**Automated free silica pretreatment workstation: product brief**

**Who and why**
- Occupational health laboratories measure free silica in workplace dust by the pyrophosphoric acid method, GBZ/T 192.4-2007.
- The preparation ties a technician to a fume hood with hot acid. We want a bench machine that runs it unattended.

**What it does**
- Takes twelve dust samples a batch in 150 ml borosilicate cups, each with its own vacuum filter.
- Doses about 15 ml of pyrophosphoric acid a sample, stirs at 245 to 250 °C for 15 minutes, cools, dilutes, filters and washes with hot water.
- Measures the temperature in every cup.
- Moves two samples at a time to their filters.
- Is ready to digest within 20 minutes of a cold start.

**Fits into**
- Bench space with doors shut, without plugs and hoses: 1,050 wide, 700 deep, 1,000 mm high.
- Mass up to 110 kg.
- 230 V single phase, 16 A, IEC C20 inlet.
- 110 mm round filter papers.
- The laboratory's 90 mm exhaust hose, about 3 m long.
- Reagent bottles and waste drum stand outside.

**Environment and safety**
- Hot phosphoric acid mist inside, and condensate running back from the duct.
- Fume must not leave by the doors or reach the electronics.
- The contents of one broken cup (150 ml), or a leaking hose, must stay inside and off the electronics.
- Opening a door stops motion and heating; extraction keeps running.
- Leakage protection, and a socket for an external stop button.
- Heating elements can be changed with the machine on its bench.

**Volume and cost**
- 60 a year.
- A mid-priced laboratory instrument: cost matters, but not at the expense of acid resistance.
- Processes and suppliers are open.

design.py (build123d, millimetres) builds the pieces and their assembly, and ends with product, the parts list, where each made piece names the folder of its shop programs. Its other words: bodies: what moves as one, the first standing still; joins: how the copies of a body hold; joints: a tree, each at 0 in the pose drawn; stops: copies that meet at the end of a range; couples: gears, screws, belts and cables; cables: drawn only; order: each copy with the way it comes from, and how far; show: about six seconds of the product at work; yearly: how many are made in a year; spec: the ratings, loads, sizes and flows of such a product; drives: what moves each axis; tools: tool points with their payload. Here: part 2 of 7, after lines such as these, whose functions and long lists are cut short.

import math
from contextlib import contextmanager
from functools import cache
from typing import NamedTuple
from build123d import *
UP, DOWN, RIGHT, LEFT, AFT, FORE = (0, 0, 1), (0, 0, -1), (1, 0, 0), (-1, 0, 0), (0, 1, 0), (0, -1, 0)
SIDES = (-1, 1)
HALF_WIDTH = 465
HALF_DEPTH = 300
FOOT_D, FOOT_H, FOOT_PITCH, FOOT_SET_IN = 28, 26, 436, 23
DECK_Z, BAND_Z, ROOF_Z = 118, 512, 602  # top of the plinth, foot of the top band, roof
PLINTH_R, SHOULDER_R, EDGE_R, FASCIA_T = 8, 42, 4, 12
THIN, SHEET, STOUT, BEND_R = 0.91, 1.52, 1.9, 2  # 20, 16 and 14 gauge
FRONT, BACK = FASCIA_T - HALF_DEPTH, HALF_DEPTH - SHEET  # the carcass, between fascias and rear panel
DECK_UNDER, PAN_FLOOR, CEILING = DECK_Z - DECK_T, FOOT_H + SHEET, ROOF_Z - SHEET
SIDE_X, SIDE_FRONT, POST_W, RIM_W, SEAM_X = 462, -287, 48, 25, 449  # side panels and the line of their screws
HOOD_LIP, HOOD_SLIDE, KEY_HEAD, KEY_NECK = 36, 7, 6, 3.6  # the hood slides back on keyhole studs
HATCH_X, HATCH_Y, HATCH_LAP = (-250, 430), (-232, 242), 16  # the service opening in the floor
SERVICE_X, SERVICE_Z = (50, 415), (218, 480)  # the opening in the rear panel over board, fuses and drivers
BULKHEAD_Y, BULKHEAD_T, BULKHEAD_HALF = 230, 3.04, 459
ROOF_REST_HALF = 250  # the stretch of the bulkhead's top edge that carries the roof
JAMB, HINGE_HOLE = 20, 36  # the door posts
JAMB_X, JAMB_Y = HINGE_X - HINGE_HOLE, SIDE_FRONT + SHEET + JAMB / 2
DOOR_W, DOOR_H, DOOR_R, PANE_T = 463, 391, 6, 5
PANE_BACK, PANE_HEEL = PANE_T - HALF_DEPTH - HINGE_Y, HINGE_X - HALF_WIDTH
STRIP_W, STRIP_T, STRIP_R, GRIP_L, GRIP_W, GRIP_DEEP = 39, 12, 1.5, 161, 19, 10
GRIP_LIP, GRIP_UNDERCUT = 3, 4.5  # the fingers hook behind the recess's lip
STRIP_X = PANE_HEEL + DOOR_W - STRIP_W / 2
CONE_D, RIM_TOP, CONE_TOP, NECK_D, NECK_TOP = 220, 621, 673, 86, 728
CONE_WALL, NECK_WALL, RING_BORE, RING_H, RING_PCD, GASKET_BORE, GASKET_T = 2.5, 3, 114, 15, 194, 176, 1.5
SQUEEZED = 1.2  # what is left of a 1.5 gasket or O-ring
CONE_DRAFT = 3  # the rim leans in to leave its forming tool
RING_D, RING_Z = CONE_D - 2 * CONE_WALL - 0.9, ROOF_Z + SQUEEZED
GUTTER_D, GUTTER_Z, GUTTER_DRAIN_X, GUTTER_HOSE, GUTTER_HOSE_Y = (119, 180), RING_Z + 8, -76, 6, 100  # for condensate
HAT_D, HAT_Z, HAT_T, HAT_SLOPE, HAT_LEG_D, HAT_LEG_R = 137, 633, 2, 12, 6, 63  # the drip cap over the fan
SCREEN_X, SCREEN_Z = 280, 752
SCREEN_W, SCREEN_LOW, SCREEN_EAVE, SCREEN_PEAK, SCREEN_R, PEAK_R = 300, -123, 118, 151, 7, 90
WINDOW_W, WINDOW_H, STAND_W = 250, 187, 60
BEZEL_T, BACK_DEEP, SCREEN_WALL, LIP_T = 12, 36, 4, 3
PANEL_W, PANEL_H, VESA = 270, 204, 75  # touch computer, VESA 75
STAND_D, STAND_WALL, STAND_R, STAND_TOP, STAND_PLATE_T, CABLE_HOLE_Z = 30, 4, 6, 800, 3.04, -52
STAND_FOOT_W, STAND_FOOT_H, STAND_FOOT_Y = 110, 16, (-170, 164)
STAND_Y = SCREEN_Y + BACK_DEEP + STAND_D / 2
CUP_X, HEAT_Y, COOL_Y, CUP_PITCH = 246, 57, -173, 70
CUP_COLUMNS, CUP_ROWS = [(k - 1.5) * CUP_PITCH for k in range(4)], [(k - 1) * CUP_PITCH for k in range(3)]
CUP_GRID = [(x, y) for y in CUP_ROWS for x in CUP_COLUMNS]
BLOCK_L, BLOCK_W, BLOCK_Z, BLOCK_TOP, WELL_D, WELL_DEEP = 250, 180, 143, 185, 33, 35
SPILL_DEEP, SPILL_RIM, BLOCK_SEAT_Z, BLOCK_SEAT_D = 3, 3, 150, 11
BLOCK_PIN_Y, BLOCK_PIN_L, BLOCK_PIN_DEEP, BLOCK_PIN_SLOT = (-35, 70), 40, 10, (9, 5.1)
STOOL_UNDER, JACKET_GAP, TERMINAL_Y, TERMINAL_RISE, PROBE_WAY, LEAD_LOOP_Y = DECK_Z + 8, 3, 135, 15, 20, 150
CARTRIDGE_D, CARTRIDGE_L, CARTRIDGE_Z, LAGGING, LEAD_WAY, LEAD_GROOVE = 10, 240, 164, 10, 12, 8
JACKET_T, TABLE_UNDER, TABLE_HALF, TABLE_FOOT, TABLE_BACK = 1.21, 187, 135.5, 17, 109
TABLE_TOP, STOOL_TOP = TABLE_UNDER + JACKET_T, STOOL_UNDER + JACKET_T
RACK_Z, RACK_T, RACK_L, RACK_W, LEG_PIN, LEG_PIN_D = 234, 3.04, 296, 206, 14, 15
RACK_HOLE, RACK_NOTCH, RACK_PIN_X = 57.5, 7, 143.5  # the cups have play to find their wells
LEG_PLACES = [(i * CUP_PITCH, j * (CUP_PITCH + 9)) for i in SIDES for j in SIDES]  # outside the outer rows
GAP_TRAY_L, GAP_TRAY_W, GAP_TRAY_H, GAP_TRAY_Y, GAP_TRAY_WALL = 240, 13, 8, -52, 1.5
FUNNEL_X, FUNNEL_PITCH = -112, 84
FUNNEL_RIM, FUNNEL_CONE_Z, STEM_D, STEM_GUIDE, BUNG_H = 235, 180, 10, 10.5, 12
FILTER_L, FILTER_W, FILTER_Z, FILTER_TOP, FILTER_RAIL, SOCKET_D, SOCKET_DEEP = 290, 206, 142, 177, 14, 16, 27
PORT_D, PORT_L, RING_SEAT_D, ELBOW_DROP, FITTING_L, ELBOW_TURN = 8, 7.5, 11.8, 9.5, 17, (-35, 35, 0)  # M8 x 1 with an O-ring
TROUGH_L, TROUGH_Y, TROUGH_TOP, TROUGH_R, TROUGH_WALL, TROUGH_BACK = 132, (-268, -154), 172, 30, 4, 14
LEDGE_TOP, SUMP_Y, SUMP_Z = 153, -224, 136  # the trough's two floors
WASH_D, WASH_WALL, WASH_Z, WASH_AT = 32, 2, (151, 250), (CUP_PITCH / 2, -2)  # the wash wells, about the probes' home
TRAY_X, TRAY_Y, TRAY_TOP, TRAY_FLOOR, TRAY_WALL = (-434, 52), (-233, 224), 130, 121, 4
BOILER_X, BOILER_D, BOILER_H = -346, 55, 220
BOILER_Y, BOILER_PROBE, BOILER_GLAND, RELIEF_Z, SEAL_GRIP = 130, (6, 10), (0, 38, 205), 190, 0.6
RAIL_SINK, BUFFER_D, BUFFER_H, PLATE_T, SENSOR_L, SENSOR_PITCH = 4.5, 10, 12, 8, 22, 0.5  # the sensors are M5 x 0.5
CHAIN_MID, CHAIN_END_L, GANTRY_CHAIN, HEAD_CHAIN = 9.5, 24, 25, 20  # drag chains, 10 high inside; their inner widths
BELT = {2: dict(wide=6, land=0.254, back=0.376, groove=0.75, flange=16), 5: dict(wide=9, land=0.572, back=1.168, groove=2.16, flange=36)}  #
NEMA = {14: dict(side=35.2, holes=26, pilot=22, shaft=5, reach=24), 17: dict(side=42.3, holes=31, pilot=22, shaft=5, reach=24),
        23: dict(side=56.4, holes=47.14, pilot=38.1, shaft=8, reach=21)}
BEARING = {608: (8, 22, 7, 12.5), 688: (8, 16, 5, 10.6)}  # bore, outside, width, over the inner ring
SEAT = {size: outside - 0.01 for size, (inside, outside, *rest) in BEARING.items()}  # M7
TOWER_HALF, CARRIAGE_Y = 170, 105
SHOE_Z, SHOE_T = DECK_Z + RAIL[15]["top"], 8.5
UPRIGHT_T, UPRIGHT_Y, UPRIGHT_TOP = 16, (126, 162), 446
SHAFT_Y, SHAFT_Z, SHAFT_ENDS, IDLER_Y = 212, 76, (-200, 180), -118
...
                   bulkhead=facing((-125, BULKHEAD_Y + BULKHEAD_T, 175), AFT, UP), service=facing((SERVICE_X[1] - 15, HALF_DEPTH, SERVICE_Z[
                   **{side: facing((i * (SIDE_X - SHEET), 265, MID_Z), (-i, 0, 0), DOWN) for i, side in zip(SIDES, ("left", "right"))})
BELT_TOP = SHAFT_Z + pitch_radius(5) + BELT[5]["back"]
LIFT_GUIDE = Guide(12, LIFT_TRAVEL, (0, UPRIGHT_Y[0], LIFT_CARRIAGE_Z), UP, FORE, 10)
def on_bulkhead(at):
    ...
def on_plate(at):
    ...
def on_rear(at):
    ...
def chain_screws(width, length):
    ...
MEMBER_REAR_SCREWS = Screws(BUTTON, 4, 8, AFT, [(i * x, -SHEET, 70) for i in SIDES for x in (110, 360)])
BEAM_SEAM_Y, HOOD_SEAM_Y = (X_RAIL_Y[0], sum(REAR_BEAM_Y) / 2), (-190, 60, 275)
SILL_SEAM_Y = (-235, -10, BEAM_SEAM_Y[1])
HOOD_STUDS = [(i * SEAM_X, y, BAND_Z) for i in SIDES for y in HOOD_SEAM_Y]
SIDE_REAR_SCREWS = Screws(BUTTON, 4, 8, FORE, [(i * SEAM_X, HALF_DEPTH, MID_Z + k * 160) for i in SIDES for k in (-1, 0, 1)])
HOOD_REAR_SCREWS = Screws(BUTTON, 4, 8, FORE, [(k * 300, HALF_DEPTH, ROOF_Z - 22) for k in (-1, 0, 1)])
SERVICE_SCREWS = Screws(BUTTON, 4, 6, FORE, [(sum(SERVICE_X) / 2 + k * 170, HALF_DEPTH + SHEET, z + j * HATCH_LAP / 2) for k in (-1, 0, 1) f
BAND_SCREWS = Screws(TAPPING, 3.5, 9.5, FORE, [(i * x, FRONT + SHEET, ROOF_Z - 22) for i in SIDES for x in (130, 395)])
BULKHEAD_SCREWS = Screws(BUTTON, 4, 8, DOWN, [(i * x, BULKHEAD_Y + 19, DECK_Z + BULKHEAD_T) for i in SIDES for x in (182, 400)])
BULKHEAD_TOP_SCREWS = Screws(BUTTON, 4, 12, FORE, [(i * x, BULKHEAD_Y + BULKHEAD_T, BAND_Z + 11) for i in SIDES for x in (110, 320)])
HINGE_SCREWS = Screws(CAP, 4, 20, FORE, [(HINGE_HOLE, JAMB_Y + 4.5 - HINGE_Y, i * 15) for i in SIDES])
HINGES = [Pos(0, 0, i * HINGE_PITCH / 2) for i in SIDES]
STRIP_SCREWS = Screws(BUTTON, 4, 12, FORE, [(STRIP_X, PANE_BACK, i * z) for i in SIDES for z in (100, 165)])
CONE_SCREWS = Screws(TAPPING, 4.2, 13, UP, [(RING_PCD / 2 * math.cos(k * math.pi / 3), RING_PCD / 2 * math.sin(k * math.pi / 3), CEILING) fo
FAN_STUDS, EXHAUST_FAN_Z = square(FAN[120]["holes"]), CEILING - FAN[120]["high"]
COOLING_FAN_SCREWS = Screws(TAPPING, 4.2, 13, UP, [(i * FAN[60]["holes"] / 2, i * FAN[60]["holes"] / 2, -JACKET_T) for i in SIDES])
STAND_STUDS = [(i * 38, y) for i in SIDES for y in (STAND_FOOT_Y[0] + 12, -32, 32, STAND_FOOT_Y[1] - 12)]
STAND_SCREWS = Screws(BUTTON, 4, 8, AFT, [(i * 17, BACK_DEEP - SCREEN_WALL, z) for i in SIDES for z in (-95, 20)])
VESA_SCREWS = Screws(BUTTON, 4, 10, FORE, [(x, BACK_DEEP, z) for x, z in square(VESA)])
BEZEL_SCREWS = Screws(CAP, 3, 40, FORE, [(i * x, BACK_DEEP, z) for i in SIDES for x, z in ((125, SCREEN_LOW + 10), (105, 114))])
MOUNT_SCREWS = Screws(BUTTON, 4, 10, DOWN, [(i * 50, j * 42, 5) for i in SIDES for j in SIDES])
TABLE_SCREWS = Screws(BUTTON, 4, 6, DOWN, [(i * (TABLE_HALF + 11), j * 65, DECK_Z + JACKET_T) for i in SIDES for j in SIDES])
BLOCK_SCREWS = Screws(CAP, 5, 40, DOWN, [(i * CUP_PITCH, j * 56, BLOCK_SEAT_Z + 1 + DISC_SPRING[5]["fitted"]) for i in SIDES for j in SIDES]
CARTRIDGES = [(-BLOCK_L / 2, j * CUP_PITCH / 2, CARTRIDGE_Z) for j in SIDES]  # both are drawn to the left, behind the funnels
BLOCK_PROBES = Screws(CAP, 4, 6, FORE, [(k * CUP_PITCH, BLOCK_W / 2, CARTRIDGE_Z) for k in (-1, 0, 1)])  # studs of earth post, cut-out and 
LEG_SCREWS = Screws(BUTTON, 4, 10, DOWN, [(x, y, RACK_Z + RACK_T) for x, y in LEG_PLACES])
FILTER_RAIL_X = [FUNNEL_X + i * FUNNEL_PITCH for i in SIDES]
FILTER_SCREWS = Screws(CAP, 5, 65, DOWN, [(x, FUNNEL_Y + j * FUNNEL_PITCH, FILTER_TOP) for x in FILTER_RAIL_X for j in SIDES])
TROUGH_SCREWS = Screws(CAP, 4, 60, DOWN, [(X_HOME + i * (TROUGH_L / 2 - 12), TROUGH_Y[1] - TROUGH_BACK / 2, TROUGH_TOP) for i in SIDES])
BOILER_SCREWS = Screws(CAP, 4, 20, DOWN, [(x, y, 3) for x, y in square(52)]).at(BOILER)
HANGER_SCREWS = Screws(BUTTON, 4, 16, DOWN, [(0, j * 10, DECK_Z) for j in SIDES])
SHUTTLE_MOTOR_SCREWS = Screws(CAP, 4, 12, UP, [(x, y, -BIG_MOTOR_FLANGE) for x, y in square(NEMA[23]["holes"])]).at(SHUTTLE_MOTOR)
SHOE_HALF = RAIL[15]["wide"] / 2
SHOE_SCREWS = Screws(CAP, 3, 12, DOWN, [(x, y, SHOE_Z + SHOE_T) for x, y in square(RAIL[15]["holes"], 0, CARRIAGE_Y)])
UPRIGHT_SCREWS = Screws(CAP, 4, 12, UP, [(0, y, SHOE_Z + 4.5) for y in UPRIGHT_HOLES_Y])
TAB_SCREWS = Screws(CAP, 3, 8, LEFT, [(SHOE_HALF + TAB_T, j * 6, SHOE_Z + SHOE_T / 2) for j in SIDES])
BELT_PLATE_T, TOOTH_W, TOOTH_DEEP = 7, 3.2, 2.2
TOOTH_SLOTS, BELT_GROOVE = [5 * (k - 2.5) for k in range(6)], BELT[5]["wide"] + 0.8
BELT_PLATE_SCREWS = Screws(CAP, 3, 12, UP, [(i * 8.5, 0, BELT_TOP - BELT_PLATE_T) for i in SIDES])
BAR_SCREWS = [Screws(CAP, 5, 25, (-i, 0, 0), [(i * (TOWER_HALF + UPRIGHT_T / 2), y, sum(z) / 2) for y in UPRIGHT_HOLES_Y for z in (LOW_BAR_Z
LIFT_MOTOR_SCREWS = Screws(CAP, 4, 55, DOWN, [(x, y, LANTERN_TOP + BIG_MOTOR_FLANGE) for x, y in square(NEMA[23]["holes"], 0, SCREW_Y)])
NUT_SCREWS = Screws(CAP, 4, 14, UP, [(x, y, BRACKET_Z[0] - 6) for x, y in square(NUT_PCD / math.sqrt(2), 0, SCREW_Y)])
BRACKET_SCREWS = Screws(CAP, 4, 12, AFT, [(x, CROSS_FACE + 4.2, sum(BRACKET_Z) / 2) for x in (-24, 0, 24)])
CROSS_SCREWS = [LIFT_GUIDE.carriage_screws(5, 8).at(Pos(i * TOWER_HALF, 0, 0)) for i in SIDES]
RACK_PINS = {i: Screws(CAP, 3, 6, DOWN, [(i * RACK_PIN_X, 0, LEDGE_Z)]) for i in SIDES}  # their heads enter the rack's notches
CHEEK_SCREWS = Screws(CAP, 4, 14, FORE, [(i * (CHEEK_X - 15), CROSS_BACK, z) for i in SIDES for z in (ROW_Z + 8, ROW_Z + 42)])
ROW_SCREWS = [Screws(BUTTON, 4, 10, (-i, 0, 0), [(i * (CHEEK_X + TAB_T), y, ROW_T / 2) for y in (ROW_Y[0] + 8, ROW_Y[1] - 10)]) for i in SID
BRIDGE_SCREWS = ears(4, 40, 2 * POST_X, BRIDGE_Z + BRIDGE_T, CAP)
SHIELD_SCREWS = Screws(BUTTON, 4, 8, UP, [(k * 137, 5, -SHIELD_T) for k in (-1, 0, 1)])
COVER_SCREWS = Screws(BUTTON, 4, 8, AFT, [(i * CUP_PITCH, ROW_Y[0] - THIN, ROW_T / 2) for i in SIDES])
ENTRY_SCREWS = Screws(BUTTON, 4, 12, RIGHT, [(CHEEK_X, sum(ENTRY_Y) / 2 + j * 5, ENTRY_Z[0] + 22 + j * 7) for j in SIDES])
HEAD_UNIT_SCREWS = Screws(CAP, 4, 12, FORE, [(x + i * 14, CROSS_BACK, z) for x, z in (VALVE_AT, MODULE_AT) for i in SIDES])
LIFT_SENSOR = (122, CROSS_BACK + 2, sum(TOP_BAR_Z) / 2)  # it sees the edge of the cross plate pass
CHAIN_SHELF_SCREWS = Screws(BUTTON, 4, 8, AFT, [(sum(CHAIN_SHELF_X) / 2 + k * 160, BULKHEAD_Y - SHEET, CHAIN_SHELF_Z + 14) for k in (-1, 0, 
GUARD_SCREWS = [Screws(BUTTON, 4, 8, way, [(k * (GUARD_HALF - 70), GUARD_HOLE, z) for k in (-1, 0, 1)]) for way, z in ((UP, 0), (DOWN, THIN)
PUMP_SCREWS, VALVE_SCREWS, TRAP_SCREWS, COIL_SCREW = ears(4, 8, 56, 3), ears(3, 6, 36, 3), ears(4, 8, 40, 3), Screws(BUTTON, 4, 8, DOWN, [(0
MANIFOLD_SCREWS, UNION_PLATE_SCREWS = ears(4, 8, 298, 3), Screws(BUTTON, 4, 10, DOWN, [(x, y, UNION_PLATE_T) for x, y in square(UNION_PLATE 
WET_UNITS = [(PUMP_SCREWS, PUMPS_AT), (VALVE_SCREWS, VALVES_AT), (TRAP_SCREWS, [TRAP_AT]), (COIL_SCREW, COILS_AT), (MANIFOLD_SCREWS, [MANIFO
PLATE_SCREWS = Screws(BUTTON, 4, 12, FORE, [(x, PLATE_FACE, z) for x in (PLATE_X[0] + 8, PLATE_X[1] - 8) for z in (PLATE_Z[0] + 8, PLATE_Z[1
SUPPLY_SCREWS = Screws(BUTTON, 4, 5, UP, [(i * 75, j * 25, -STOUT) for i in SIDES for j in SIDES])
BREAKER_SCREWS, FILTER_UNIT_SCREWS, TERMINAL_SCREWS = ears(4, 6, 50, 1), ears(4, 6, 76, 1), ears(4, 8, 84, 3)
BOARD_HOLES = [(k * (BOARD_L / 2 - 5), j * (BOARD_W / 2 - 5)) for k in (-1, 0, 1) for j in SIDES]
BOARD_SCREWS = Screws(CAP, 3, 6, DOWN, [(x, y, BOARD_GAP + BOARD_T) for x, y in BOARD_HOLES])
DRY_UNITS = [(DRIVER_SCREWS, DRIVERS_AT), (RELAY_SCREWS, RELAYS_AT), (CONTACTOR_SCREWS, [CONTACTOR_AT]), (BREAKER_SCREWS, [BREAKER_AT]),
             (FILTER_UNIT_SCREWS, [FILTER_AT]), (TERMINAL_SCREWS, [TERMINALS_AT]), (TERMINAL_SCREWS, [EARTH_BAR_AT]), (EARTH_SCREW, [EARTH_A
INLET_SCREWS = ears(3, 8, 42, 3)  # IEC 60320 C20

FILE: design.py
def make_side_panel():
    """A shallow tray, the same top and bottom, so that it serves both sides; the hinges lie on its front flange."""
    inner, bend = SIDE_X - SHEET, SHEET + BEND_R
    y, z = (SIDE_FRONT + bend, BACK - bend), (BAND_Z - DECK_Z) / 2 - bend
    with BuildPart() as panel:
        block((inner, SIDE_X), y, (-z, z))
        for i in SIDES:
            flange((inner, y[0] + 1, i * z), (inner, y[1] - 1, i * z), (0, 0, i), LEFT, RIM_W - SHEET, SHEET)
        flange((inner, y[0], 1 - z), (inner, y[0], z - 1), FORE, LEFT, POST_W - SHEET, SHEET)
        flange((inner, y[1], 1 - z), (inner, y[1], z - 1), AFT, LEFT, RIM_W - SHEET, SHEET)
        drill([(SEAM_X, v, -z - bend) for v in (BEAM_SEAM_Y[0], *SILL_SEAM_Y)], UP, PRESS_NUT_HOLE, BAND_Z - DECK_Z)
        drill([(SEAM_X, v - HOOD_SLIDE, -z - bend) for v in HOOD_SEAM_Y], UP, KEY_HEAD + 0.8, BAND_Z - DECK_Z)
        slots(level(-z - bend), [(SEAM_X, v - HOOD_SLIDE / 2) for v in HOOD_SEAM_Y], HOOD_SLIDE + KEY_NECK + 1, KEY_NECK + 0.5, BAND_Z - DECK_Z, 90)
        nut_holes(SIDE_REAR_SCREWS.at(SIDE_PANELS[0].inverse()))
        clear(*[HINGE_SCREWS.at(SIDE_PANELS[0].inverse() * DOORS["right"] * hinge) for hinge in HINGES])
        stud_hole(SIDE_PANELS[0].inverse() * EARTH_STUDS["right"], SHEET)
    return panel.part


def make_door_post():
    """Stands behind a side panel's flange, from deck to front beam, and takes the pull of the hinges at their stop.."""
    half = (BAND_Z - DECK_Z) / 2
    with BuildPart() as post:
        with Locations((JAMB_X, JAMB_Y, 0)):
            Box(JAMB, JAMB, 2 * half)
        sink(*[HINGE_SCREWS.at(SIDE_PANELS[0].inverse() * DOORS["right"] * hinge) for hinge in HINGES])
        for i in SIDES:
            drill([(JAMB_X, JAMB_Y, i * half)], (0, 0, -i), 4, 12)
    return post.part


def make_hood():
    """The roof with its rolled shoulders; it rests on the side panels by four return lips."""
    flat, bend, skirt = HALF_WIDTH - SHOULDER_R, SHEET + BEND_R, HALF_WIDTH - SHEET
    lips = [(FRONT_BEAM_Y[1] + 8, REAR_BEAM_Y[0] - 8), (BULKHEAD_Y + 12, BACK - 6)]
    with BuildPart() as hood:
        block((-flat, flat), (FRONT, BACK), (CEILING, ROOF_Z))
        for i in SIDES:
            flange((i * flat, FRONT, CEILING), (i * flat, BACK, CEILING), (i, 0, 0), DOWN, CEILING - BAND_Z - bend, SHEET, SHOULDER_R - SHEET)
            for y in lips:
                flange((i * skirt, y[0], BAND_Z + bend), (i * skirt, y[1], BAND_Z + bend), DOWN, (-i, 0, 0), RIM_W + 2, SHEET)
        for y, j in ((FRONT, -1), (BACK, 1)):
            block((6 - flat, flat - 6), (y, y - j * bend), (CEILING, ROOF_Z), Mode.SUBTRACT)
            for i in SIDES:  # bend reliefs
                block((i * (flat - 8), i * (flat - 6)), (y, y - j * (bend + 1)), (CEILING, ROOF_Z), Mode.SUBTRACT)
            flange((8 - flat, y - j * bend, CEILING), (flat - 8, y - j * bend, CEILING), (0, j, 0), DOWN, HOOD_LIP - SHEET, SHEET)
        nut_holes(HOOD_REAR_SCREWS)
        drill(HOOD_STUDS, UP, KEY_HEAD + 0.4, SHEET)
        clear(BAND_SCREWS, CONE_SCREWS)
        drill([(0, 0, CEILING)], UP, RING_BORE + 2, SHEET)  # under the exhaust cone
        drill([(GUTTER_DRAIN_X, 0, CEILING)], UP, 20, SHEET)
        drill([(x, y, CEILING) for x, y in FAN_STUDS], UP, STUD_HOLE, SHEET)
        pad(level(CEILING), oblong((SCREEN_X - STAND_W / 2 - 0.5, SCREEN_X + STAND_W / 2 + 0.5), (STAND_Y - STAND_D / 2 - 0.5, STAND_Y + STAND_D / 2 + 0.5)), SHEET, STAND_R, Mode.SUBTRACT)
        drill([(SCREEN_X + x, STAND_Y + y, CEILING) for x, y in STAND_STUDS], UP, STUD_HOLE, SHEET)
        stud_hole(EARTH_STUDS["hood"], SHEET)
    return hood.part


def make_bulkhead():
    """The wall between wet chamber and electronics bay, and the pumps' panel. The roof rests on its middle.."""
    r, rear, foot_x = 4, BULKHEAD_Y + BULKHEAD_T, SIDE_X - RIM_W - 2
    low = DECK_Z + BULKHEAD_T + r
    with BuildPart() as bulkhead:
        with BuildSketch(wall(rear)) as outline:
            Polygon(*oblong((-BULKHEAD_HALF, BULKHEAD_HALF), (low, CEILING - 1)), align=None)
            fillet(outline.vertices().group_by(Axis.Y)[-1], SHOULDER_R - 4)
            Polygon(*oblong((-ROOF_REST_HALF, ROOF_REST_HALF), (low, CEILING)), align=None)
        extrude(amount=BULKHEAD_T)
        flange((-foot_x, rear, low), (foot_x, rear, low), DOWN, AFT, 28, BULKHEAD_T, r)
        for i in SIDES:
            block((i * foot_x, i * BULKHEAD_HALF), (BULKHEAD_Y, rear), (BAND_Z - 6, BAND_Z + 1), Mode.SUBTRACT)  # the side panels' rims
            block((i * foot_x, i * BULKHEAD_HALF), (BULKHEAD_Y, rear), (low, low + 4), Mode.SUBTRACT)
        block((DECK_WAY[0] - 17, DECK_WAY[0] + 17), (BULKHEAD_Y, rear + 28), (DECK_Z, low + 4), Mode.SUBTRACT)
        clear(BULKHEAD_SCREWS, BULKHEAD_TOP_SCREWS)
        nut_holes(PLATE_SCREWS, *[screws.at(on_bulkhead(at)) for screws, places in WET_UNITS for at in places if screws is not VALVE_SCREWS])
        nut_holes(CHAIN_SHELF_SCREWS, GUARD_SCREWS[1].at(RAIL_GUARDS[1]), TERMINAL_SCREWS.at(HEATER_STRIP), UNION_PLATE_SCREWS.at(on_bulkhead(UNION_WELL_AT)))
        tap(*[VALVE_SCREWS.at(on_bulkhead(at)) for at in VALVES_AT], chain_screws(HEAD_CHAIN, 6).at(HEAD_CHAIN_ENDS[0]))
        drill([on_bulkhead(UNION_WELL_AT).position], AFT, UNION_WELL_D + 8, BULKHEAD_T)  # with room for the well's weld
        stud_hole(EARTH_STUDS["bulkhead"], BULKHEAD_T)
        for x, z in PUMPS_AT:
            pad(wall(rear), oblong((x - 22, x + 22), (z - 22, z + 22)), BULKHEAD_T, 2, Mode.SUBTRACT)
        drill([(x, rear, z) for x, z in GROMMETS_AT.values()], FORE, GROMMET_HOLE, BULKHEAD_T)
        drill([(x, rear, z) for x, z in (*WIRED_AT, MANIFOLD_AT)], FORE, LEAD_HOLE, BULKHEAD_T)  # the coils' leads
    return bulkhead.part


def make_rear_panel():
    """Closes the electronics bay."""
    with BuildPart() as panel:
        with BuildSketch(wall(HALF_DEPTH)) as outline:
            Polygon(*oblong((-HALF_WIDTH, HALF_WIDTH), (FOOT_H, ROOF_Z)), align=None)
            fillet(outline.vertices().group_by(Axis.Y)[0], PLINTH_R)
            fillet(outline.vertices().group_by(Axis.Y)[-1], SHOULDER_R)
        extrude(amount=SHEET)
        clear(SIDE_REAR_SCREWS, HOOD_REAR_SCREWS, MEMBER_REAR_SCREWS.at(MEMBERS[1]), INLET_SCREWS.at(on_rear(INLET_AT)))
        for (x, z), (w, h) in ((INLET_AT, INLET_CUT), (BREAKER_AT, (38, 47))):
            pad(wall(HALF_DEPTH), oblong((x - w / 2, x + w / 2), (z - h / 2, z + h / 2)), SHEET, 1, Mode.SUBTRACT)
        drill([on_rear(STOP_SOCKET_AT).position], FORE, 10.3, SHEET)
        drill([on_rear(UNION_WELL_AT).position], FORE, UNION_WELL_D + 2, SHEET)
        pad(wall(HALF_DEPTH), oblong(SERVICE_X, SERVICE_Z), SHEET, 6, Mode.SUBTRACT)
        nut_holes(SERVICE_SCREWS)
        stud_hole(EARTH_STUDS["rear"], SHEET)
        slots(wall(HALF_DEPTH), [(x + 12 * k, z) for x, z in ((-150, 250), (-150, 530), (240, 530)) for k in range(-10, 11)], 40, 4, SHEET, 90)
    return panel.part


def make_service_cover():
    with BuildPart() as cover:
        pad(wall(HALF_DEPTH + SHEET), oblong(*[(low - HATCH_LAP, high + HATCH_LAP) for low, high in (SERVICE_X, SERVICE_Z)]), SHEET, 6)
        clear(SERVICE_SCREWS)
        stud_hole(EARTH_STUDS["service"], SHEET)
    return cover.part


def make_union_plate():
    """The unions' inner joints lie in the wet chamber, over the drip tray.."""
    with BuildPart() as plate:
        pad(wall(BULKHEAD_Y), oblong(*[(v - UNION_PLATE / 2, v + UNION_PLATE / 2) for v in UNION_WELL_AT]), UNION_PLATE_T, 6)
        drill([(x, BULKHEAD_Y, z) for x, z in UNIONS_AT.values()], FORE, 10.3, UNION_PLATE_T)
        clear(UNION_PLATE_SCREWS.at(on_bulkhead(UNION_WELL_AT)))
    return plate.part


def make_union_well():
    """Leads the outside hoses through the electronics bay, and drips clear of the rear panel.."""
    mouth, length = [on_bulkhead(UNION_WELL_AT).position], HALF_DEPTH + 3 - BULKHEAD_Y
    with BuildPart() as well:
        boss(mouth, AFT, UNION_WELL_D, length)
        drill(mouth, AFT, UNION_WELL_D - 2 * UNION_WELL_WALL, length)
    return well.part


def make_electrical_plate():
    with BuildPart() as plate:
        pad(wall(PLATE_FACE), oblong(PLATE_X, PLATE_Z), STOUT, 4)
        clear(PLATE_SCREWS, SUPPLY_SCREWS.at(on_plate(SUPPLY_AT)))
        nut_holes(*[screws.at(on_plate(at)) for screws, places in DRY_UNITS for at in places])
        drill(BOARD_SCREWS.at(on_plate(BOARD_AT)).seats, FORE, STANDOFF_HOLE, 12)
    return plate.part


def make_controller_board():
    with BuildPart() as board:
        block((-BOARD_L / 2, BOARD_L / 2), (-BOARD_W / 2, BOARD_W / 2), (0, BOARD_T))
        drill([(x, y, 0) for x, y in BOARD_HOLES], UP, 3.2, BOARD_T)
    return board.part


def make_door_pane():
    with BuildPart() as pane:
        pad(wall(PANE_BACK), oblong((PANE_HEEL, PANE_HEEL + DOOR_W), (-DOOR_H / 2, DOOR_H / 2)), PANE_T, DOOR_R)
        clear(STRIP_SCREWS)
    return pane.part


def make_handle_strip():
    face = PANE_BACK - PANE_T
    with BuildPart() as strip:
        with BuildSketch(wall(face)) as outline:
            with Locations((STRIP_X, 0)):
                Rectangle(STRIP_W, DOOR_H)
            fillet(outline.vertices().group_by(Axis.X)[-1], DOOR_R)
        extrude(amount=STRIP_T)
        slots(wall(face - STRIP_T + GRIP_DEEP), [(STRIP_X, 0)], GRIP_L, GRIP_W, GRIP_DEEP, 90)
        fillet(strip.faces().sort_by(Axis.Y)[0].edges(), STRIP_R)
        slots(wall(face - STRIP_T + GRIP_DEEP), [(STRIP_X, 0)], GRIP_L + 2 * GRIP_UNDERCUT, GRIP_W + 2 * GRIP_UNDERCUT, GRIP_DEEP - GRIP_LIP, 90)
        tap(STRIP_SCREWS)
    return strip.part


def cone_outline():
    """The exhaust cone's outer face, as (radius, z); its rim meets the roof before the gasket is squeezed 30%."""
    lean = (RIM_TOP - ROOF_Z) * math.tan(math.radians(CONE_DRAFT))
    return [(CONE_D / 2 + lean / 2, ROOF_Z + 0.1), (CONE_D / 2 - lean / 2, RIM_TOP), (NECK_D / 2, CONE_TOP)]


def cone_inside():
    (r0, z0), (r1, z1), (r2, z2) = cone_outline()
    slope = math.atan2(z2 - z1, r1 - r2)
    return [(r0 - CONE_WALL, z0), (r1 - CONE_WALL, z1 - CONE_WALL * math.tan(math.pi / 4 - slope / 2)), (r2 - CONE_WALL / math.sin(slope), z2)]


def make_exhaust_cone():
    with BuildPart() as cone:
        spun(cone_outline() + cone_inside()[::-1])
    return cone.part


def make_exhaust_neck():
    """A spigot for a 90 mm exhaust hose."""
    with BuildPart() as neck:
        boss([(0, 0, CONE_TOP)], UP, NECK_D, NECK_TOP - CONE_TOP)
        drill([(0, 0, CONE_TOP)], UP, NECK_D - 2 * NECK_WALL, NECK_TOP - CONE_TOP)
    return neck.part


def make_exhaust_ring():
    """The cone's floor, welded all round into its rim. Its gutter takes what runs back from duct, cone and drip cap, and drains to the trough.."""
    with BuildPart() as ring:
        boss([(0, 0, RING_Z)], UP, RING_D, RING_H)
        drill([(0, 0, RING_Z)], UP, RING_BORE, RING_H)
        with BuildSketch(level(GUTTER_Z)):
            Circle(GUTTER_D[1] / 2)
            Circle(GUTTER_D[0] / 2, mode=Mode.SUBTRACT)
        extrude(amount=RING_H, mode=Mode.SUBTRACT)
        ports([GUTTER_ELBOW.position], UP, RING_H)
        tap(CONE_SCREWS)
    return ring.part


def hat_height(radius):
    """Of the drip cap's underside."""
    return HAT_Z + (HAT_D / 2 - radius) * math.tan(math.radians(HAT_SLOPE))


def make_drip_cap():
    """Roofs the fan, and sheds drops and dirt into the gutter."""
    lip = HAT_D / 2 - HAT_T
    with BuildPart() as cap:
        spun([(0, hat_height(0)), (lip, hat_height(lip)), (lip, HAT_Z), (HAT_D / 2, HAT_Z), (HAT_D / 2, HAT_Z + HAT_T), (0, hat_height(0) + HAT_T)])
        fillet(cap.edges().filter_by(GeomType.CIRCLE).sort_by(Axis.Z)[-1], HAT_T)
    return cap.part


def make_cap_leg():
    with BuildPart() as leg:
        boss([(0, 0, GUTTER_Z)], UP, HAT_LEG_D, hat_height(0) - GUTTER_Z)
        split(bisect_by=Plane(Pos(0, 0, hat_height(HAT_LEG_R)) * Rot(0, HAT_SLOPE, 0)), keep=Keep.BOTTOM)
    return leg.part


def make_exhaust_gasket():
    with BuildPart() as gasket:
        boss([(0, 0, ROOF_Z)], UP, RING_D - 2, GASKET_T)
        drill([(0, 0, ROOF_Z)], UP, GASKET_BORE, GASKET_T)
        clear(CONE_SCREWS)
    return gasket.part


def screen_outline(y, inset=0):
    """The gabled outline of the screen's housing."""
    with BuildSketch(wall(y)) as outline:
        Polygon((-SCREEN_W / 2, SCREEN_LOW), (SCREEN_W / 2, SCREEN_LOW), (SCREEN_W / 2, SCREEN_EAVE), (0, SCREEN_PEAK), (-SCREEN_W / 2, SCREEN_EAVE), align=None)
        fillet(outline.vertices().sort_by(Axis.Y)[-1], PEAK_R)
        fillet([v for v in outline.vertices() if abs(v.X) > SCREEN_W / 4], SCREEN_R)
        if inset:
            offset(amount=-inset)
    return outline.sketch


def make_screen_bezel():
    with BuildPart() as bezel:
        extrude(screen_outline(0), BEZEL_T, dir=FORE)
        fillet(bezel.faces().sort_by(Axis.Y)[0].edges(), EDGE_R)
        pad(wall(0), oblong((-PANEL_W / 2 - 0.5, PANEL_W / 2 + 0.5), (-PANEL_H / 2 - 0.5, PANEL_H / 2 + 0.5)), BEZEL_T - LIP_T, 6, Mode.SUBTRACT)
        pad(wall(0), oblong((-WINDOW_W / 2, WINDOW_W / 2), (-WINDOW_H / 2, WINDOW_H / 2)), BEZEL_T, 2.5, Mode.SUBTRACT)
        drill([(x, 0, z) for x, y, z in BEZEL_SCREWS.seats], FORE, 4, 6)  # heat-set inserts
    return bezel.part


def make_screen_back():
    """Hollowed to a pocket round the computer and one in the gable; the bezel's screws pass through the solid left around them."""
    half = SCREEN_W / 2 - SCREEN_WALL
    with BuildPart() as back:
        extrude(screen_outline(0), BACK_DEEP, dir=AFT)
        fillet(back.faces().sort_by(Axis.Y)[-1].edges(), EDGE_R)
        floor = wall(BACK_DEEP - SCREEN_WALL)
        pad(floor, oblong((-half, half), (-PANEL_H / 2 - 4, PANEL_H / 2 + 4)), BACK_DEEP, 8, Mode.SUBTRACT)
        pad(floor, [(-75, 111), (75, 111), (75, 129), (0, 145), (-75, 129)], BACK_DEEP, 7, Mode.SUBTRACT)
        clear(STAND_SCREWS, VESA_SCREWS, BEZEL_SCREWS)
        drill([(0, BACK_DEEP, CABLE_HOLE_Z)], FORE, 14, SCREEN_WALL)
        pad(wall(BACK_DEEP), oblong((85, 115), (-80, -60)), SCREEN_WALL, 4, Mode.SUBTRACT)  # the computer's USB sockets
    return back.part


def make_stand_tube():
    """Rectangular tube 60 x 30 x 4; the screen's cable runs through it."""
    low, face = CEILING - STAND_PLATE_T - 3, STAND_Y - STAND_D / 2
    with BuildPart() as tube:
        with BuildSketch(level(low)):
            with Locations((SCREEN_X, STAND_Y)):
                RectangleRounded(STAND_W, STAND_D, STAND_R)
                RectangleRounded(STAND_W - 2 * STAND_WALL, STAND_D - 2 * STAND_WALL, STAND_R - STAND_WALL, mode=Mode.SUBTRACT)
        extrude(amount=STAND_TOP - low)
        tap(STAND_SCREWS.at(SCREEN))
        drill([(SCREEN_X, face, SCREEN_Z + CABLE_HOLE_Z)], AFT, 14, STAND_WALL)
    return tube.part

def make_stand_flange():
    """A channel welded round the tube's foot."""
    r, under, (front, rear) = 4, CEILING - STAND_PLATE_T, [STAND_Y + y for y in STAND_FOOT_Y]
    flat = STAND_FOOT_W / 2 - STAND_PLATE_T - r
    with BuildPart() as channel:
        block((SCREEN_X - flat, SCREEN_X + flat), (front, rear), (under, CEILING))
        for i in SIDES:
            flange((SCREEN_X + i * flat, front, under), (SCREEN_X + i * flat, rear, under), (i, 0, 0), DOWN, STAND_FOOT_H - STAND_PLATE_T, STAND_PLATE_T, r)
        with BuildSketch(level(under)):
            with Locations((SCREEN_X, STAND_Y)):
                RectangleRounded(STAND_W + 0.3, STAND_D + 0.3, STAND_R)
                with Locations(*STAND_STUDS):
                    Circle(CLEARANCE[4] / 2)
        extrude(amount=STAND_PLATE_T, mode=Mode.SUBTRACT)
    return channel.part


# ======================================================== Heater, cooling table, rack and funnel stand, all

def make_heating_block():
    """Sealed graphite, which hot phosphoric acid does not attack; a graphite works cuts and seals it. Its wells are blind and its top is a pan,
    with a collar round each screw, so a broken cup's acid stays where it can be drawn off."""
    x, y = BLOCK_L / 2, BLOCK_W / 2
    collars = [(u, v, BLOCK_TOP) for u, v, z in BLOCK_SCREWS.seats]
    with BuildPart() as heater:
        block((-x, x), (-y, y), (BLOCK_Z, BLOCK_TOP))
        pad(level(BLOCK_TOP - SPILL_DEEP), oblong((SPILL_RIM - x, x - SPILL_RIM), (SPILL_RIM - y, y - SPILL_RIM)), SPILL_DEEP, 9, Mode.SUBTRACT)
        boss(collars, DOWN, BLOCK_SEAT_D + 2 * SPILL_RIM, SPILL_DEEP)
        with Locations(*collars):
            CounterBoreHole(CLEARANCE[5] / 2, BLOCK_SEAT_D / 2, BLOCK_TOP - BLOCK_SEAT_Z)
        drill([(u, v, BLOCK_TOP) for u, v in CUP_GRID], DOWN, WELL_D, WELL_DEEP + 0.2)
        drill([(u, v, BLOCK_TOP) for u, v in LEG_PLACES], DOWN, 13, LEG_PIN - 2)  # room under the rack's pins
        drill([(0, BLOCK_PIN_Y[0], BLOCK_Z)], UP, BLOCK_PIN_SLOT[1], BLOCK_PIN_DEEP)
        slots(level(BLOCK_Z), [(0, BLOCK_PIN_Y[1])], *BLOCK_PIN_SLOT, BLOCK_PIN_DEEP, 90)
        drill(CARTRIDGES, RIGHT, CARTRIDGE_D + 0.1, CARTRIDGE_L + 1)
        tap(BLOCK_PROBES)
    return heater.part


def make_heater_stool():
    """Keeps the lagging 9 mm over the deck, out of any spill."""
    x, y = BLOCK_L / 2 + LAGGING - 1, BLOCK_W / 2 + LAGGING - BEND_R - JACKET_T - 0.5
    with BuildPart() as stool:
        block((-x, x), (-y, y), (STOOL_UNDER, STOOL_TOP))
        for j in SIDES:
            flange((-x, j * y, STOOL_UNDER), (x, j * y, STOOL_UNDER), (0, j, 0), DOWN, STOOL_UNDER - DECK_Z, JACKET_T)
        drill([(u, v, STOOL_UNDER) for u, v, z in BLOCK_SCREWS.seats], UP, 12.4, JACKET_T)
        drill([(0, v, STOOL_UNDER) for v in BLOCK_PIN_Y], UP, CLEARANCE[5], JACKET_T)
    return stool.part


def make_gap_tray():
    """Lies between cooling table and heater, under the way of the wet rods."""
    with BuildPart() as tray:
        with BuildSketch():
            SlotOverall(GAP_TRAY_L, GAP_TRAY_W)
        extrude(amount=GAP_TRAY_H)
        slots(level(GAP_TRAY_WALL), [(0, 0)], GAP_TRAY_L - 2 * GAP_TRAY_WALL, GAP_TRAY_W - 2 * GAP_TRAY_WALL, GAP_TRAY_H)
    return tray.part


def table(front, rear, hole_d):
    """A stainless bridge with a hole for each cup's pocket and four for the rack's pins."""
    flat, knee = TABLE_HALF - BEND_R, DECK_Z + JACKET_T + BEND_R
    with BuildPart() as stand:
        block((-flat, flat), (front, rear), (TABLE_UNDER, TABLE_TOP))
        for i in SIDES:
            outer = i * (TABLE_HALF + JACKET_T)
            flange((i * flat, front + 1, TABLE_UNDER), (i * flat, rear - 1, TABLE_UNDER), (i, 0, 0), DOWN, TABLE_UNDER - knee, JACKET_T)
            flange((outer, front + 1, knee), (outer, min(rear, TABLE_BACK) - 1, knee), DOWN, (i, 0, 0), TABLE_FOOT - JACKET_T, JACKET_T)
        drill([(x, y, TABLE_UNDER) for x, y in CUP_GRID], UP, hole_d, JACKET_T)
        drill([(x, y, TABLE_UNDER) for x, y in LEG_PLACES], UP, LEG_PIN_D + 0.8, JACKET_T)
        clear(TABLE_SCREWS)
    return stand.part


def table_skirt(y):
    x = TABLE_HALF - BEND_R - 1
    flange((-x, y, TABLE_UNDER), (x, y, TABLE_UNDER), (0, math.copysign(1, y), 0), DOWN, TABLE_UNDER - DECK_Z - 1, JACKET_T)


def make_cooling_table():
    """The fans in its rear skirt draw the chamber's own air past the cups."""
    with BuildPart() as stand:
        add(table(-100, TABLE_BACK - BEND_R, 40))
        table_skirt(TABLE_BACK - BEND_R)
        drill([place.position for place in COOLING_FANS], AFT, 54, JACKET_T)
        clear(*[COOLING_FAN_SCREWS.at(place) for place in COOLING_FANS])
    return stand.part


def make_table_rim():
    """A frame on the cooling table's top; it turns a spill back to the table's holes, and so to the pan."""
    x, front, rear, web = TABLE_HALF - BEND_R, -100, TABLE_BACK - BEND_R, 4
    with BuildPart() as rim:
        block((-x, x), (front, rear), (TABLE_TOP, TABLE_TOP + TAB_T))
        block((web - x, x - web), (front + web, rear - web), (TABLE_TOP, TABLE_TOP + TAB_T), Mode.SUBTRACT)
    return rim.part


def make_heater_jacket():
    """It also roofs the terminals behind the block, where the bulkhead shuts its open end. With the shuttle at the rear and the lift up, it is raised
    at the front and drawn out under the low bar, and lays cartridges, cut-out, probe and the block's screws open."""
    front, rear = BEND_R - BLOCK_W / 2 - LAGGING - 0.5, BULKHEAD_Y - HEAT_Y - JACKET_GAP
    with BuildPart() as jacket:
        add(table(front, rear, 35))
        table_skirt(front)
    return jacket.part


def make_rack_plate():
    with BuildPart() as plate:
        pad(level(RACK_Z), oblong((-RACK_L / 2, RACK_L / 2), (-RACK_W / 2, RACK_W / 2)), RACK_T, 10)
        drill([(x, y, RACK_Z) for x, y in CUP_GRID], UP, RACK_HOLE, RACK_T)
        slots(level(RACK_Z), [(i * (RACK_PIN_X + RACK_NOTCH), 0) for i in SIDES], 3 * RACK_NOTCH, RACK_NOTCH, RACK_T)
        clear(LEG_SCREWS)
    return plate.part


LEG_H, LEG_D, LEG_FOOT, LEG_THREAD = RACK_Z - TABLE_TOP, 10, 18, 10
LEG_TIP = [(1.5, -LEG_PIN), (LEG_PIN_D, -1.5), (LEG_PIN_D, 0), (LEG_FOOT, 0)]
LEG_SHANK = [(LEG_D, LEG_H), (LEG_D, 12), (LEG_FOOT, 8)]


def make_rack_leg():
    """Its cone finds a hole in heater jacket or cooling table from 7 mm aside."""
    with BuildPart() as leg:
        turned([(0, -LEG_PIN), *LEG_TIP, *LEG_SHANK[::-1], (0, LEG_H)])
        drill([(0, 0, LEG_H)], DOWN, 4, LEG_THREAD)
    return leg.part


def ports(points, way, depth):
    """M8 x 1, each with a seat for its O-ring."""
    drill(points, way, PORT_D, depth)
    drill(points, way, RING_SEAT_D, SQUEEZED)


def make_funnel_plate():
    """Twelve deep sockets: a bung seals the stem, a bore under it keeps the stem upright, and a swivel elbow is screwed in from below."""
    with BuildPart() as plate:
        pad(level(FILTER_Z), oblong((FUNNEL_X - FILTER_L / 2, FUNNEL_X + FILTER_L / 2), (FUNNEL_Y - FILTER_W / 2, FUNNEL_Y + FILTER_W / 2)), FILTER_TOP - FILTER_Z, 3)
        bore([(x, y, FILTER_TOP) for x, y in FUNNEL_GRID], DOWN, SOCKET_D, BUNG_H)
        drill([(x, y, FILTER_TOP) for x, y in FUNNEL_GRID], DOWN, STEM_GUIDE, SOCKET_DEEP)
        ports([place.position for place in ELBOWS], UP, FILTER_TOP - FILTER_Z)
        clear(FILTER_SCREWS)
    return plate.part


def make_funnel_rail():
    with BuildPart() as rail:
        block((-FILTER_RAIL / 2, FILTER_RAIL / 2), (3 - FILTER_W / 2, FILTER_W / 2 - 3), (TRAY_TOP, FILTER_Z))
        drill([(0, j * FUNNEL_PITCH, TRAY_TOP) for j in SIDES], UP, CLEARANCE[5], FILTER_Z - TRAY_TOP)
    return rail.part


def trough_outline(z, inset, rear):
    with BuildSketch(level(z)) as outline:
        Polygon(*oblong((X_HOME - TROUGH_L / 2 + inset, X_HOME + TROUGH_L / 2 - inset), (TROUGH_Y[0] + inset, rear)), align=None)
        fillet(outline.vertices().group_by(Axis.Y)[-1], 7)
        fillet(outline.vertices().group_by(Axis.Y)[0], TROUGH_R - inset)
    return outline.sketch


def make_rinse_trough():
    """At home the probes stand in two wells on its ledge, and the outlet cranks over its sump. The sprays fill the wells
    until they run over; the probes then draw them empty, which flushes coils, valves and outlets into the sump."""
    rear, half = TROUGH_Y[1] - TROUGH_BACK, TROUGH_L / 2 - TROUGH_WALL
    with BuildPart() as trough:
        extrude(trough_outline(DECK_Z, 0, TROUGH_Y[1]), TROUGH_TOP - DECK_Z)
        extrude(trough_outline(LEDGE_TOP, TROUGH_WALL, rear), TROUGH_TOP - LEDGE_TOP, mode=Mode.SUBTRACT)
        pad(level(SUMP_Z), oblong((X_HOME - half, X_HOME + half), (SUMP_Y, rear)), LEDGE_TOP - SUMP_Z, 7, Mode.SUBTRACT)
        drill([(x, y, LEDGE_TOP) for x, y in WASH_WELLS], DOWN, WASH_D + 0.2, LEDGE_TOP - WASH_Z[0])
        ports([place.position for place in TROUGH_PORTS.values()], FORE, TROUGH_BACK)
        clear(TROUGH_SCREWS)
    return trough.part


def make_wash_well():
    with BuildPart() as well:
        turned(oblong((WASH_D - 2 * WASH_WALL, WASH_D), WASH_Z))
    return well.part


def tray_outline(inset):
    """Notched for the trough, and for the screws of the shuttle motor's hanger."""
    (left, right), (front, rear) = [(low + inset, high - inset) for low, high in (TRAY_X, TRAY_Y)]
    x, y = X_HOME + TROUGH_L / 2 + 2 + inset, TROUGH_Y[1] + 2 + inset
    u, v = CUP_X + MOTOR_HANGER_X - 10 - inset, SHAFT_Y - 20 - inset
    return [(x, front), (right, front), (right, v), (u, v), (u, rear), (left, rear), (left, y), (x, y)]


def make_drip_tray():
    """Holds 1.6 l under funnels, pumps, valves and unions. What stands in it stands on islands, so no screw pierces its floor."""
    deep, mounts = TRAY_TOP - TRAY_FLOOR, [(x, y, TRAY_TOP) for x, y, z in MOUNT_SCREWS.at(VACUUM_PUMP).seats]
    with BuildPart() as tray:
        pad(level(DECK_Z), tray_outline(0), TRAY_TOP - DECK_Z, 10)
        pad(level(TRAY_FLOOR), tray_outline(TRAY_WALL), deep, 10, Mode.SUBTRACT)
        with BuildSketch(level(TRAY_FLOOR)):
            with Locations(*[(x, FUNNEL_Y) for x in FILTER_RAIL_X]):
                RectangleRounded(FILTER_RAIL, FILTER_W - 6, 3)
            with Locations((BOILER_X, BOILER_Y)):
                RectangleRounded(66, 66, 5)
        extrude(amount=deep)
        boss(mounts, DOWN, 16, deep)
        drill(mounts, DOWN, 4, 8.5)
        clear(FILTER_SCREWS, BOILER_SCREWS)
    return tray.part


# ======================================================== Shuttle and lift, all

def hanger(thick, half, low):
    """A plate that hangs from the deck by two screws in its edge."""
    with BuildPart() as plate:
        with BuildSketch(Plane.YZ.offset(-thick / 2)) as outline:
            Polygon(*oblong((-half, half), (low, DECK_UNDER)), align=None)
            fillet(outline.vertices().group_by(Axis.Y)[0], 4)
        extrude(amount=thick)
        drill([(0, y, DECK_UNDER) for x, y, z in HANGER_SCREWS.seats], DOWN, 4, 12)
    return plate.part


def make_shaft_hanger():
    with BuildPart() as plate:
        add(hanger(HANGER_T, 17, SHAFT_Z - 17))
        bore([(HANGER_T / 2, 0, SHAFT_Z)], LEFT, SEAT[608], BEARING[608][2])
        drill([(HANGER_T / 2, 0, SHAFT_Z)], LEFT, 18, HANGER_T)
    return plate.part


def make_motor_hanger():
    with BuildPart() as plate:
        add(hanger(HANGER_T, 30, SHAFT_Z - 30))
        bore([(-HANGER_T / 2, 0, SHAFT_Z)], RIGHT, NEMA[23]["pilot"] + 0.1, HANGER_T)
        drill([(-HANGER_T / 2, y, z) for x, y, z in SHUTTLE_MOTOR_SCREWS.seats], RIGHT, 4, HANGER_T)
    return plate.part


def make_idler_hanger():
    """The idler's stud is drawn along the slot to tighten the belt."""
    with BuildPart() as plate:
        add(hanger(IDLER_HANGER_T, 17, SHAFT_Z - 12))
        slots(Plane.YZ.offset(-IDLER_HANGER_T / 2), [(0, SHAFT_Z)], 14, 6.6, IDLER_HANGER_T)
    return plate.part


SHAFT_D, SHAFT_FLAT = 8, 3.5
SHAFT_FLATS = [sorted(i * (HANGER_X + HANGER_T + v) for v in (3, 12)) for i in SIDES]


def make_cross_shaft():
    """Ground bar with a flat under each pulley's set screw."""
    with BuildPart() as shaft:
        boss([(SHAFT_ENDS[0], 0, 0)], RIGHT, SHAFT_D, SHAFT_ENDS[1] - SHAFT_ENDS[0])
        for x in SHAFT_FLATS:
            block(x, (-SHAFT_D, SHAFT_D), (-SHAFT_D, -SHAFT_FLAT), Mode.SUBTRACT)
    return shaft.part


def make_drive_tab():
    """Reaches from a shuttle foot through the deck to the belt."""
    knee = BELT_TOP + TAB_T + TAB_R
    with BuildPart() as tab:
        block((SHOE_HALF, SHOE_HALF + TAB_T), (-TAB_L / 2, TAB_L / 2), (knee, SHOE_Z + SHOE_T + 2))
        flange((SHOE_HALF, -TAB_L / 2, knee), (SHOE_HALF, TAB_L / 2, knee), DOWN, LEFT, 30, TAB_T, TAB_R)
        clear(TAB_SCREWS, BELT_PLATE_SCREWS)
    return tab.part


def make_belt_plate():
    """Holds the shuttle belt against the drive tab, with six of its teeth in slots."""
    floor = BELT_TOP - BELT[5]["back"] - BELT[5]["land"]
    with BuildPart() as plate:
        block((-13, 13), (-TAB_L / 2, TAB_L / 2), (BELT_TOP - BELT_PLATE_T, BELT_TOP))
        block((-BELT_GROOVE / 2, BELT_GROOVE / 2), (-TAB_L / 2, TAB_L / 2), (floor, BELT_TOP), Mode.SUBTRACT)
        slots(level(floor - TOOTH_DEEP), [(0, y) for y in TOOTH_SLOTS], BELT_GROOVE + TOOTH_W, TOOTH_W, BELT_PLATE_T)
        clear(BELT_PLATE_SCREWS)
    return plate.part


def make_shuttle_foot():
    with BuildPart() as foot:
        block((-SHOE_HALF, SHOE_HALF), (CARRIAGE_Y - 22, UPRIGHT_Y[1]), (SHOE_Z, SHOE_Z + SHOE_T))
        clear(SHOE_SCREWS)
        sink(UPRIGHT_SCREWS)
        tap(*[TAB_SCREWS.at(Pos(0, CARRIAGE_Y, 0) * hand) for hand in HANDS])
    return foot.part


def make_upright():
    with BuildPart() as upright:
        block((-UPRIGHT_T / 2, UPRIGHT_T / 2), UPRIGHT_Y, (SHOE_Z + SHOE_T, UPRIGHT_TOP))
        tap(UPRIGHT_SCREWS, LIFT_GUIDE.screws(), LIFT_GUIDE.buffers())
        clear(BAR_SCREWS[1].at(Pos(-TOWER_HALF, 0, 0)))
    return upright.part


def make_low_bar():
    """Ties the uprights, and holds the lift screw's floating bearing. The nut's screws land on it 0.5 past the buffers, before the rods meet the cups."""
    half = TOWER_HALF - UPRIGHT_T / 2
    with BuildPart() as bar:
        block((-half, half), UPRIGHT_Y, LOW_BAR_Z)
        bore([(0, SCREW_Y, LOW_BAR_Z[1])], DOWN, SEAT[688], BEARING[688][2] + 1)
        drill([(0, SCREW_Y, LOW_BAR_Z[0])], UP, 13, LOW_BAR_Z[1] - LOW_BAR_Z[0])
        tap(*BAR_SCREWS)
    return bar.part


def make_top_bar():
    """Ties the uprights, and holds the pair of bearings that the lift screw hangs from."""
    half, pad_half = TOWER_HALF - UPRIGHT_T / 2, 28
    with BuildPart() as bar:
        with BuildSketch(level(TOP_BAR_Z[0])) as outline:
            Polygon(*oblong((-half, half), UPRIGHT_Y), align=None)
            with Locations((0, SCREW_Y)):
                Rectangle(2 * pad_half + 4, 2 * pad_half)
            fillet([v for v in outline.vertices() if abs(v.X) < half and min(abs(v.Y - y) for y in UPRIGHT_Y) < 0.1], 6)
        extrude(amount=TOP_BAR_Z[1] - TOP_BAR_Z[0])
        bore([(0, SCREW_Y, TOP_BAR_Z[1])], DOWN, SEAT[608], 2 * BEARING[608][2])
        drill([(0, SCREW_Y, TOP_BAR_Z[0])], UP, 18, TOP_BAR_Z[1] - TOP_BAR_Z[0])
        drill([LIFT_SENSOR], AFT, 5, UPRIGHT_Y[1] - CROSS_BACK)
        drill([(LIFT_SENSOR[0], UPRIGHT_Y[1], LIFT_SENSOR[2])], FORE, CLEARANCE[5], 24)
        tap(*BAR_SCREWS, LIFT_MOTOR_SCREWS)
    return bar.part


def make_lantern():
    """Carries the lift motor and shuts in the bearings; both screws of the coupling are reached through its window."""
    half, low = 28, TOP_BAR_Z[1]
    with BuildPart() as lantern:
        pad(level(low), oblong((-half, half), (SCREW_Y - half, SCREW_Y + half)), LANTERN_TOP - low, 3)
        drill([(0, SCREW_Y, low)], UP, 19, LANTERN_TOP - low)
        drill([(0, SCREW_Y, LANTERN_TOP)], DOWN, 28, LANTERN_TOP - low - 5)
        bore([(0, SCREW_Y, LANTERN_TOP)], DOWN, NEMA[23]["pilot"] + 0.1, 2)
        drill([(-half, SCREW_Y, low + 19)], RIGHT, 25, 2 * half)
        clear(LIFT_MOTOR_SCREWS)
    return lantern.part


def make_nut_bracket():
    with BuildPart() as bracket:
        pad(level(BRACKET_Z[0]), oblong((-42, 42), (CROSS_BACK, UPRIGHT_Y[1])), BRACKET_Z[1] - BRACKET_Z[0], 3)
        bore([(0, SCREW_Y, BRACKET_Z[0])], UP, 18.1, BRACKET_Z[1] - BRACKET_Z[0])
        tap(NUT_SCREWS, BRACKET_SCREWS)
    return bracket.part


def make_cross_plate():
    """Rides on the lift carriages, carries the stirring head, the dosing valve and the Pt100 module, and is the head's rear wall."""
    half, low, eave, top = TOWER_HALF + 15, BRACKET_Z[0], CHEEK_TOP, VALVE_AT[1] + 26
    with BuildPart() as plate:
        pad(wall(CROSS_BACK), [(-half, low + 24), (-50, low + 24), (-40, low), (40, low), (50, low + 24), (half, low + 24),
                               (half, eave), (112, eave), (98, top), (-98, top), (-112, eave), (-half, eave)], PLATE_T, 7)
        for i in SIDES:
            pad(wall(CROSS_BACK - CROSS_WEB), oblong((i * 20, i * 112), (low + 48, eave - 10)), PLATE_T, 10, Mode.SUBTRACT)
        sink(BRACKET_SCREWS, *CROSS_SCREWS)
        clear(CHEEK_SCREWS, HEAD_UNIT_SCREWS)
    return plate.part


def make_chain_bracket():
    """Holds the head chain's moving end two bend radii before its fixed end; hoses and cable enter the head by its grommet."""
    face = CHEEK_OUT + ENTRY_T
    with BuildPart() as bracket:
        block((CHEEK_OUT, face), ENTRY_Y, ENTRY_Z)
        flange(*[(face, ENTRY_Y[1], z) for z in ENTRY_ARM_Z], AFT, RIGHT, HEAD_CHAIN_X - CUP_X + HEAD_CHAIN / 2 + 2 - face, ENTRY_T, ENTRY_R)
        drill([(face, *ENTRY_AT)], LEFT, GROMMET_HOLE, ENTRY_T)
        clear(ENTRY_SCREWS, chain_screws(HEAD_CHAIN, 10).at(HEAD_CHAIN_ENDS[1]))
    return bracket.part


def lifting_plate(i):
    """A cheek of the stirring head; the ledge at its foot picks up the rack."""
    knee, heel, low, top = LEDGE_Z + TAB_R, CROSS_FACE - TAB_T - TAB_R, ROW_Z - 4, CHEEK_TOP
    nose, plane = CUP_ROWS[0] + ROW_Y[0] + 0.5, Plane.YZ.offset(i * (CHEEK_X + TAB_T / 2) - TAB_T / 2)
    with BuildPart() as plate:
        pad(plane, [(-LEDGE_HALF, knee), (LEDGE_HALF, knee), (LEDGE_HALF, low - 30), (heel - 12, low), (heel, low), (heel, top), (heel - 25, top),
                    (0, ROW_Z + 24), (nose, ROW_Z + 24), (nose, low), (-LEDGE_HALF, low - 20)], TAB_T)
        pad(plane, oblong((18 - LEDGE_HALF, LEDGE_HALF - 18), (knee + 22, low - 14)), TAB_T, 12, Mode.SUBTRACT)
        flange((i * CHEEK_X, -LEDGE_HALF, knee), (i * CHEEK_X, LEDGE_HALF, knee), DOWN, (-i, 0, 0), LEDGE_W, TAB_T, TAB_R)
        flange((i * CHEEK_X, heel, low), (i * CHEEK_X, heel, top), AFT, (-i, 0, 0), 24, TAB_T, TAB_R)
        clear(*[screws.at(Pos(0, y, ROW_Z)) for screws in ROW_SCREWS for y in CUP_ROWS], CHEEK_SCREWS, RACK_PINS[i], ENTRY_SCREWS)
    return plate.part


def make_left_lifting_plate():
    return lifting_plate(-1)


def make_right_lifting_plate():
    return lifting_plate(1)


# ======================================================== Stirrer rows and spindles, all

def spindle_seats(places):
    """A lip seal from below, two 688 bearings from above."""
    bore([(x, 0, 0) for x in places], UP, SEAT[688], SEAL_H)
    drill([(x, 0, 0) for x in places], UP, 14, ROW_T)
    bore([(x, 0, ROW_T) for x in places], DOWN, SEAT[688], ROW_T - SEAT_Z)


def make_row_bar():
    heel = ROW_T - (ROW_Y[1] - BEVEL_Y) * math.tan(math.radians(NOZZLE_TILT))
    with BuildPart() as bar:
        pad(Plane.YZ.offset(-CHEEK_X), [(ROW_Y[0], 0), (ROW_Y[1], 0), (ROW_Y[1], heel), (BEVEL_Y, ROW_T), (ROW_Y[0], ROW_T)], 2 * CHEEK_X)
        spindle_seats(CUP_COLUMNS)
        drill([NOZZLE_SEAT.position + (x, 0, 0) for x in CUP_COLUMNS], axis(NOZZLE_SEAT, DOWN), 6, NOZZLE_STEM)
        tap(*ROW_SCREWS, BRIDGE_SCREWS, SHIELD_SCREWS, COVER_SCREWS)
    return bar.part


def make_fume_shield():
    """Lies under all three rows: it leads the fume round the drive, and keeps dust and condensate out of the cups."""
    stem = NOZZLE_Y - (NOZZLE_SEAT.position.Z + SHIELD_T / 2) * math.tan(math.radians(NOZZLE_TILT))
    with BuildPart() as shield:
        pad(level(-SHIELD_T), oblong((-SHIELD_HALF, SHIELD_HALF), SHIELD_Y), SHIELD_T, 6)
        drill([(x, y, 0) for x, y in CUP_GRID], DOWN, NUT_D + 1.5, SHIELD_T)
        drill([(x, y + stem, 0) for x, y in CUP_GRID], DOWN, 6.5, SHIELD_T)
        clear(*[SHIELD_SCREWS.at(Pos(0, y, 0)) for y in CUP_ROWS])
    return shield.part


def make_head_cover():
    """With fume shield, cheeks and cross plate it shuts in bearings, belts, slip rings, motors and valve. It rests on the cheeks, and lifts off with all hoses in place."""
    x, front, rear, gap = CHEEK_OUT + 0.4, CUP_ROWS[0] + ROW_Y[0], CROSS_FACE - THIN - 0.4, 0.4
    u, (fore, aft), knee = x - BEND_R, (front + BEND_R, rear - BEND_R), COVER_Z - BEND_R
    with BuildPart() as cover:
        block((-u, u), (fore, aft), (COVER_Z, COVER_Z + THIN))
        for j, edge, face, low in ((-1, fore, front, ROW_Z + gap), (1, aft, rear, CHEEK_TOP)):
            flange((1 - u, edge, COVER_Z), (u - 1, edge, COVER_Z), (0, j, 0), DOWN, COVER_Z - low, THIN)
            block((gap - x, x - gap), (face, face + j * THIN), (low, knee - 1))
        for i in SIDES:
            flange((i * u, fore + 1, COVER_Z), (i * u, aft - 1, COVER_Z), (i, 0, 0), DOWN, COVER_Z - COVER_SKIRT_Z, THIN)
            block((i * x, i * (x + THIN)), (front - THIN, rear + THIN), (COVER_SKIRT_Z, knee - 1))
        block((VALVE_AT[0] - 25, MODULE_AT[0] + 25), (rear, CROSS_FACE), (CHEEK_TOP, VALVE_AT[1] + 22), Mode.SUBTRACT)
        block((x, x + THIN), (ENTRY_Y[0] - 1, ENTRY_Y[1] + 1), (COVER_SKIRT_Z, ENTRY_Z[1] + 1), Mode.SUBTRACT)
        block((x, x + THIN), (ENTRY_Y[1], ENTRY_Y[1] + ENTRY_R + 1), (COVER_SKIRT_Z, ENTRY_ARM_Z[1] + 1), Mode.SUBTRACT)
        clear(COVER_SCREWS.at(Pos(0, CUP_ROWS[0], ROW_Z)))
    return cover.part


def bridge(half, pad_x, front, rear):
    """A strip over the pulleys, widened for its motor."""
    with BuildPart() as strip:
        pad(level(BRIDGE_Z), [(-half, -10), (-pad_x - 10, -10), (-pad_x, front), (pad_x, front), (pad_x + 10, -10), (half, -10),
                              (half, 10), (pad_x + 10, 10), (pad_x, rear), (-pad_x, rear), (-pad_x - 10, 10), (-half, 10)], BRIDGE_T, 6)
    return strip.part
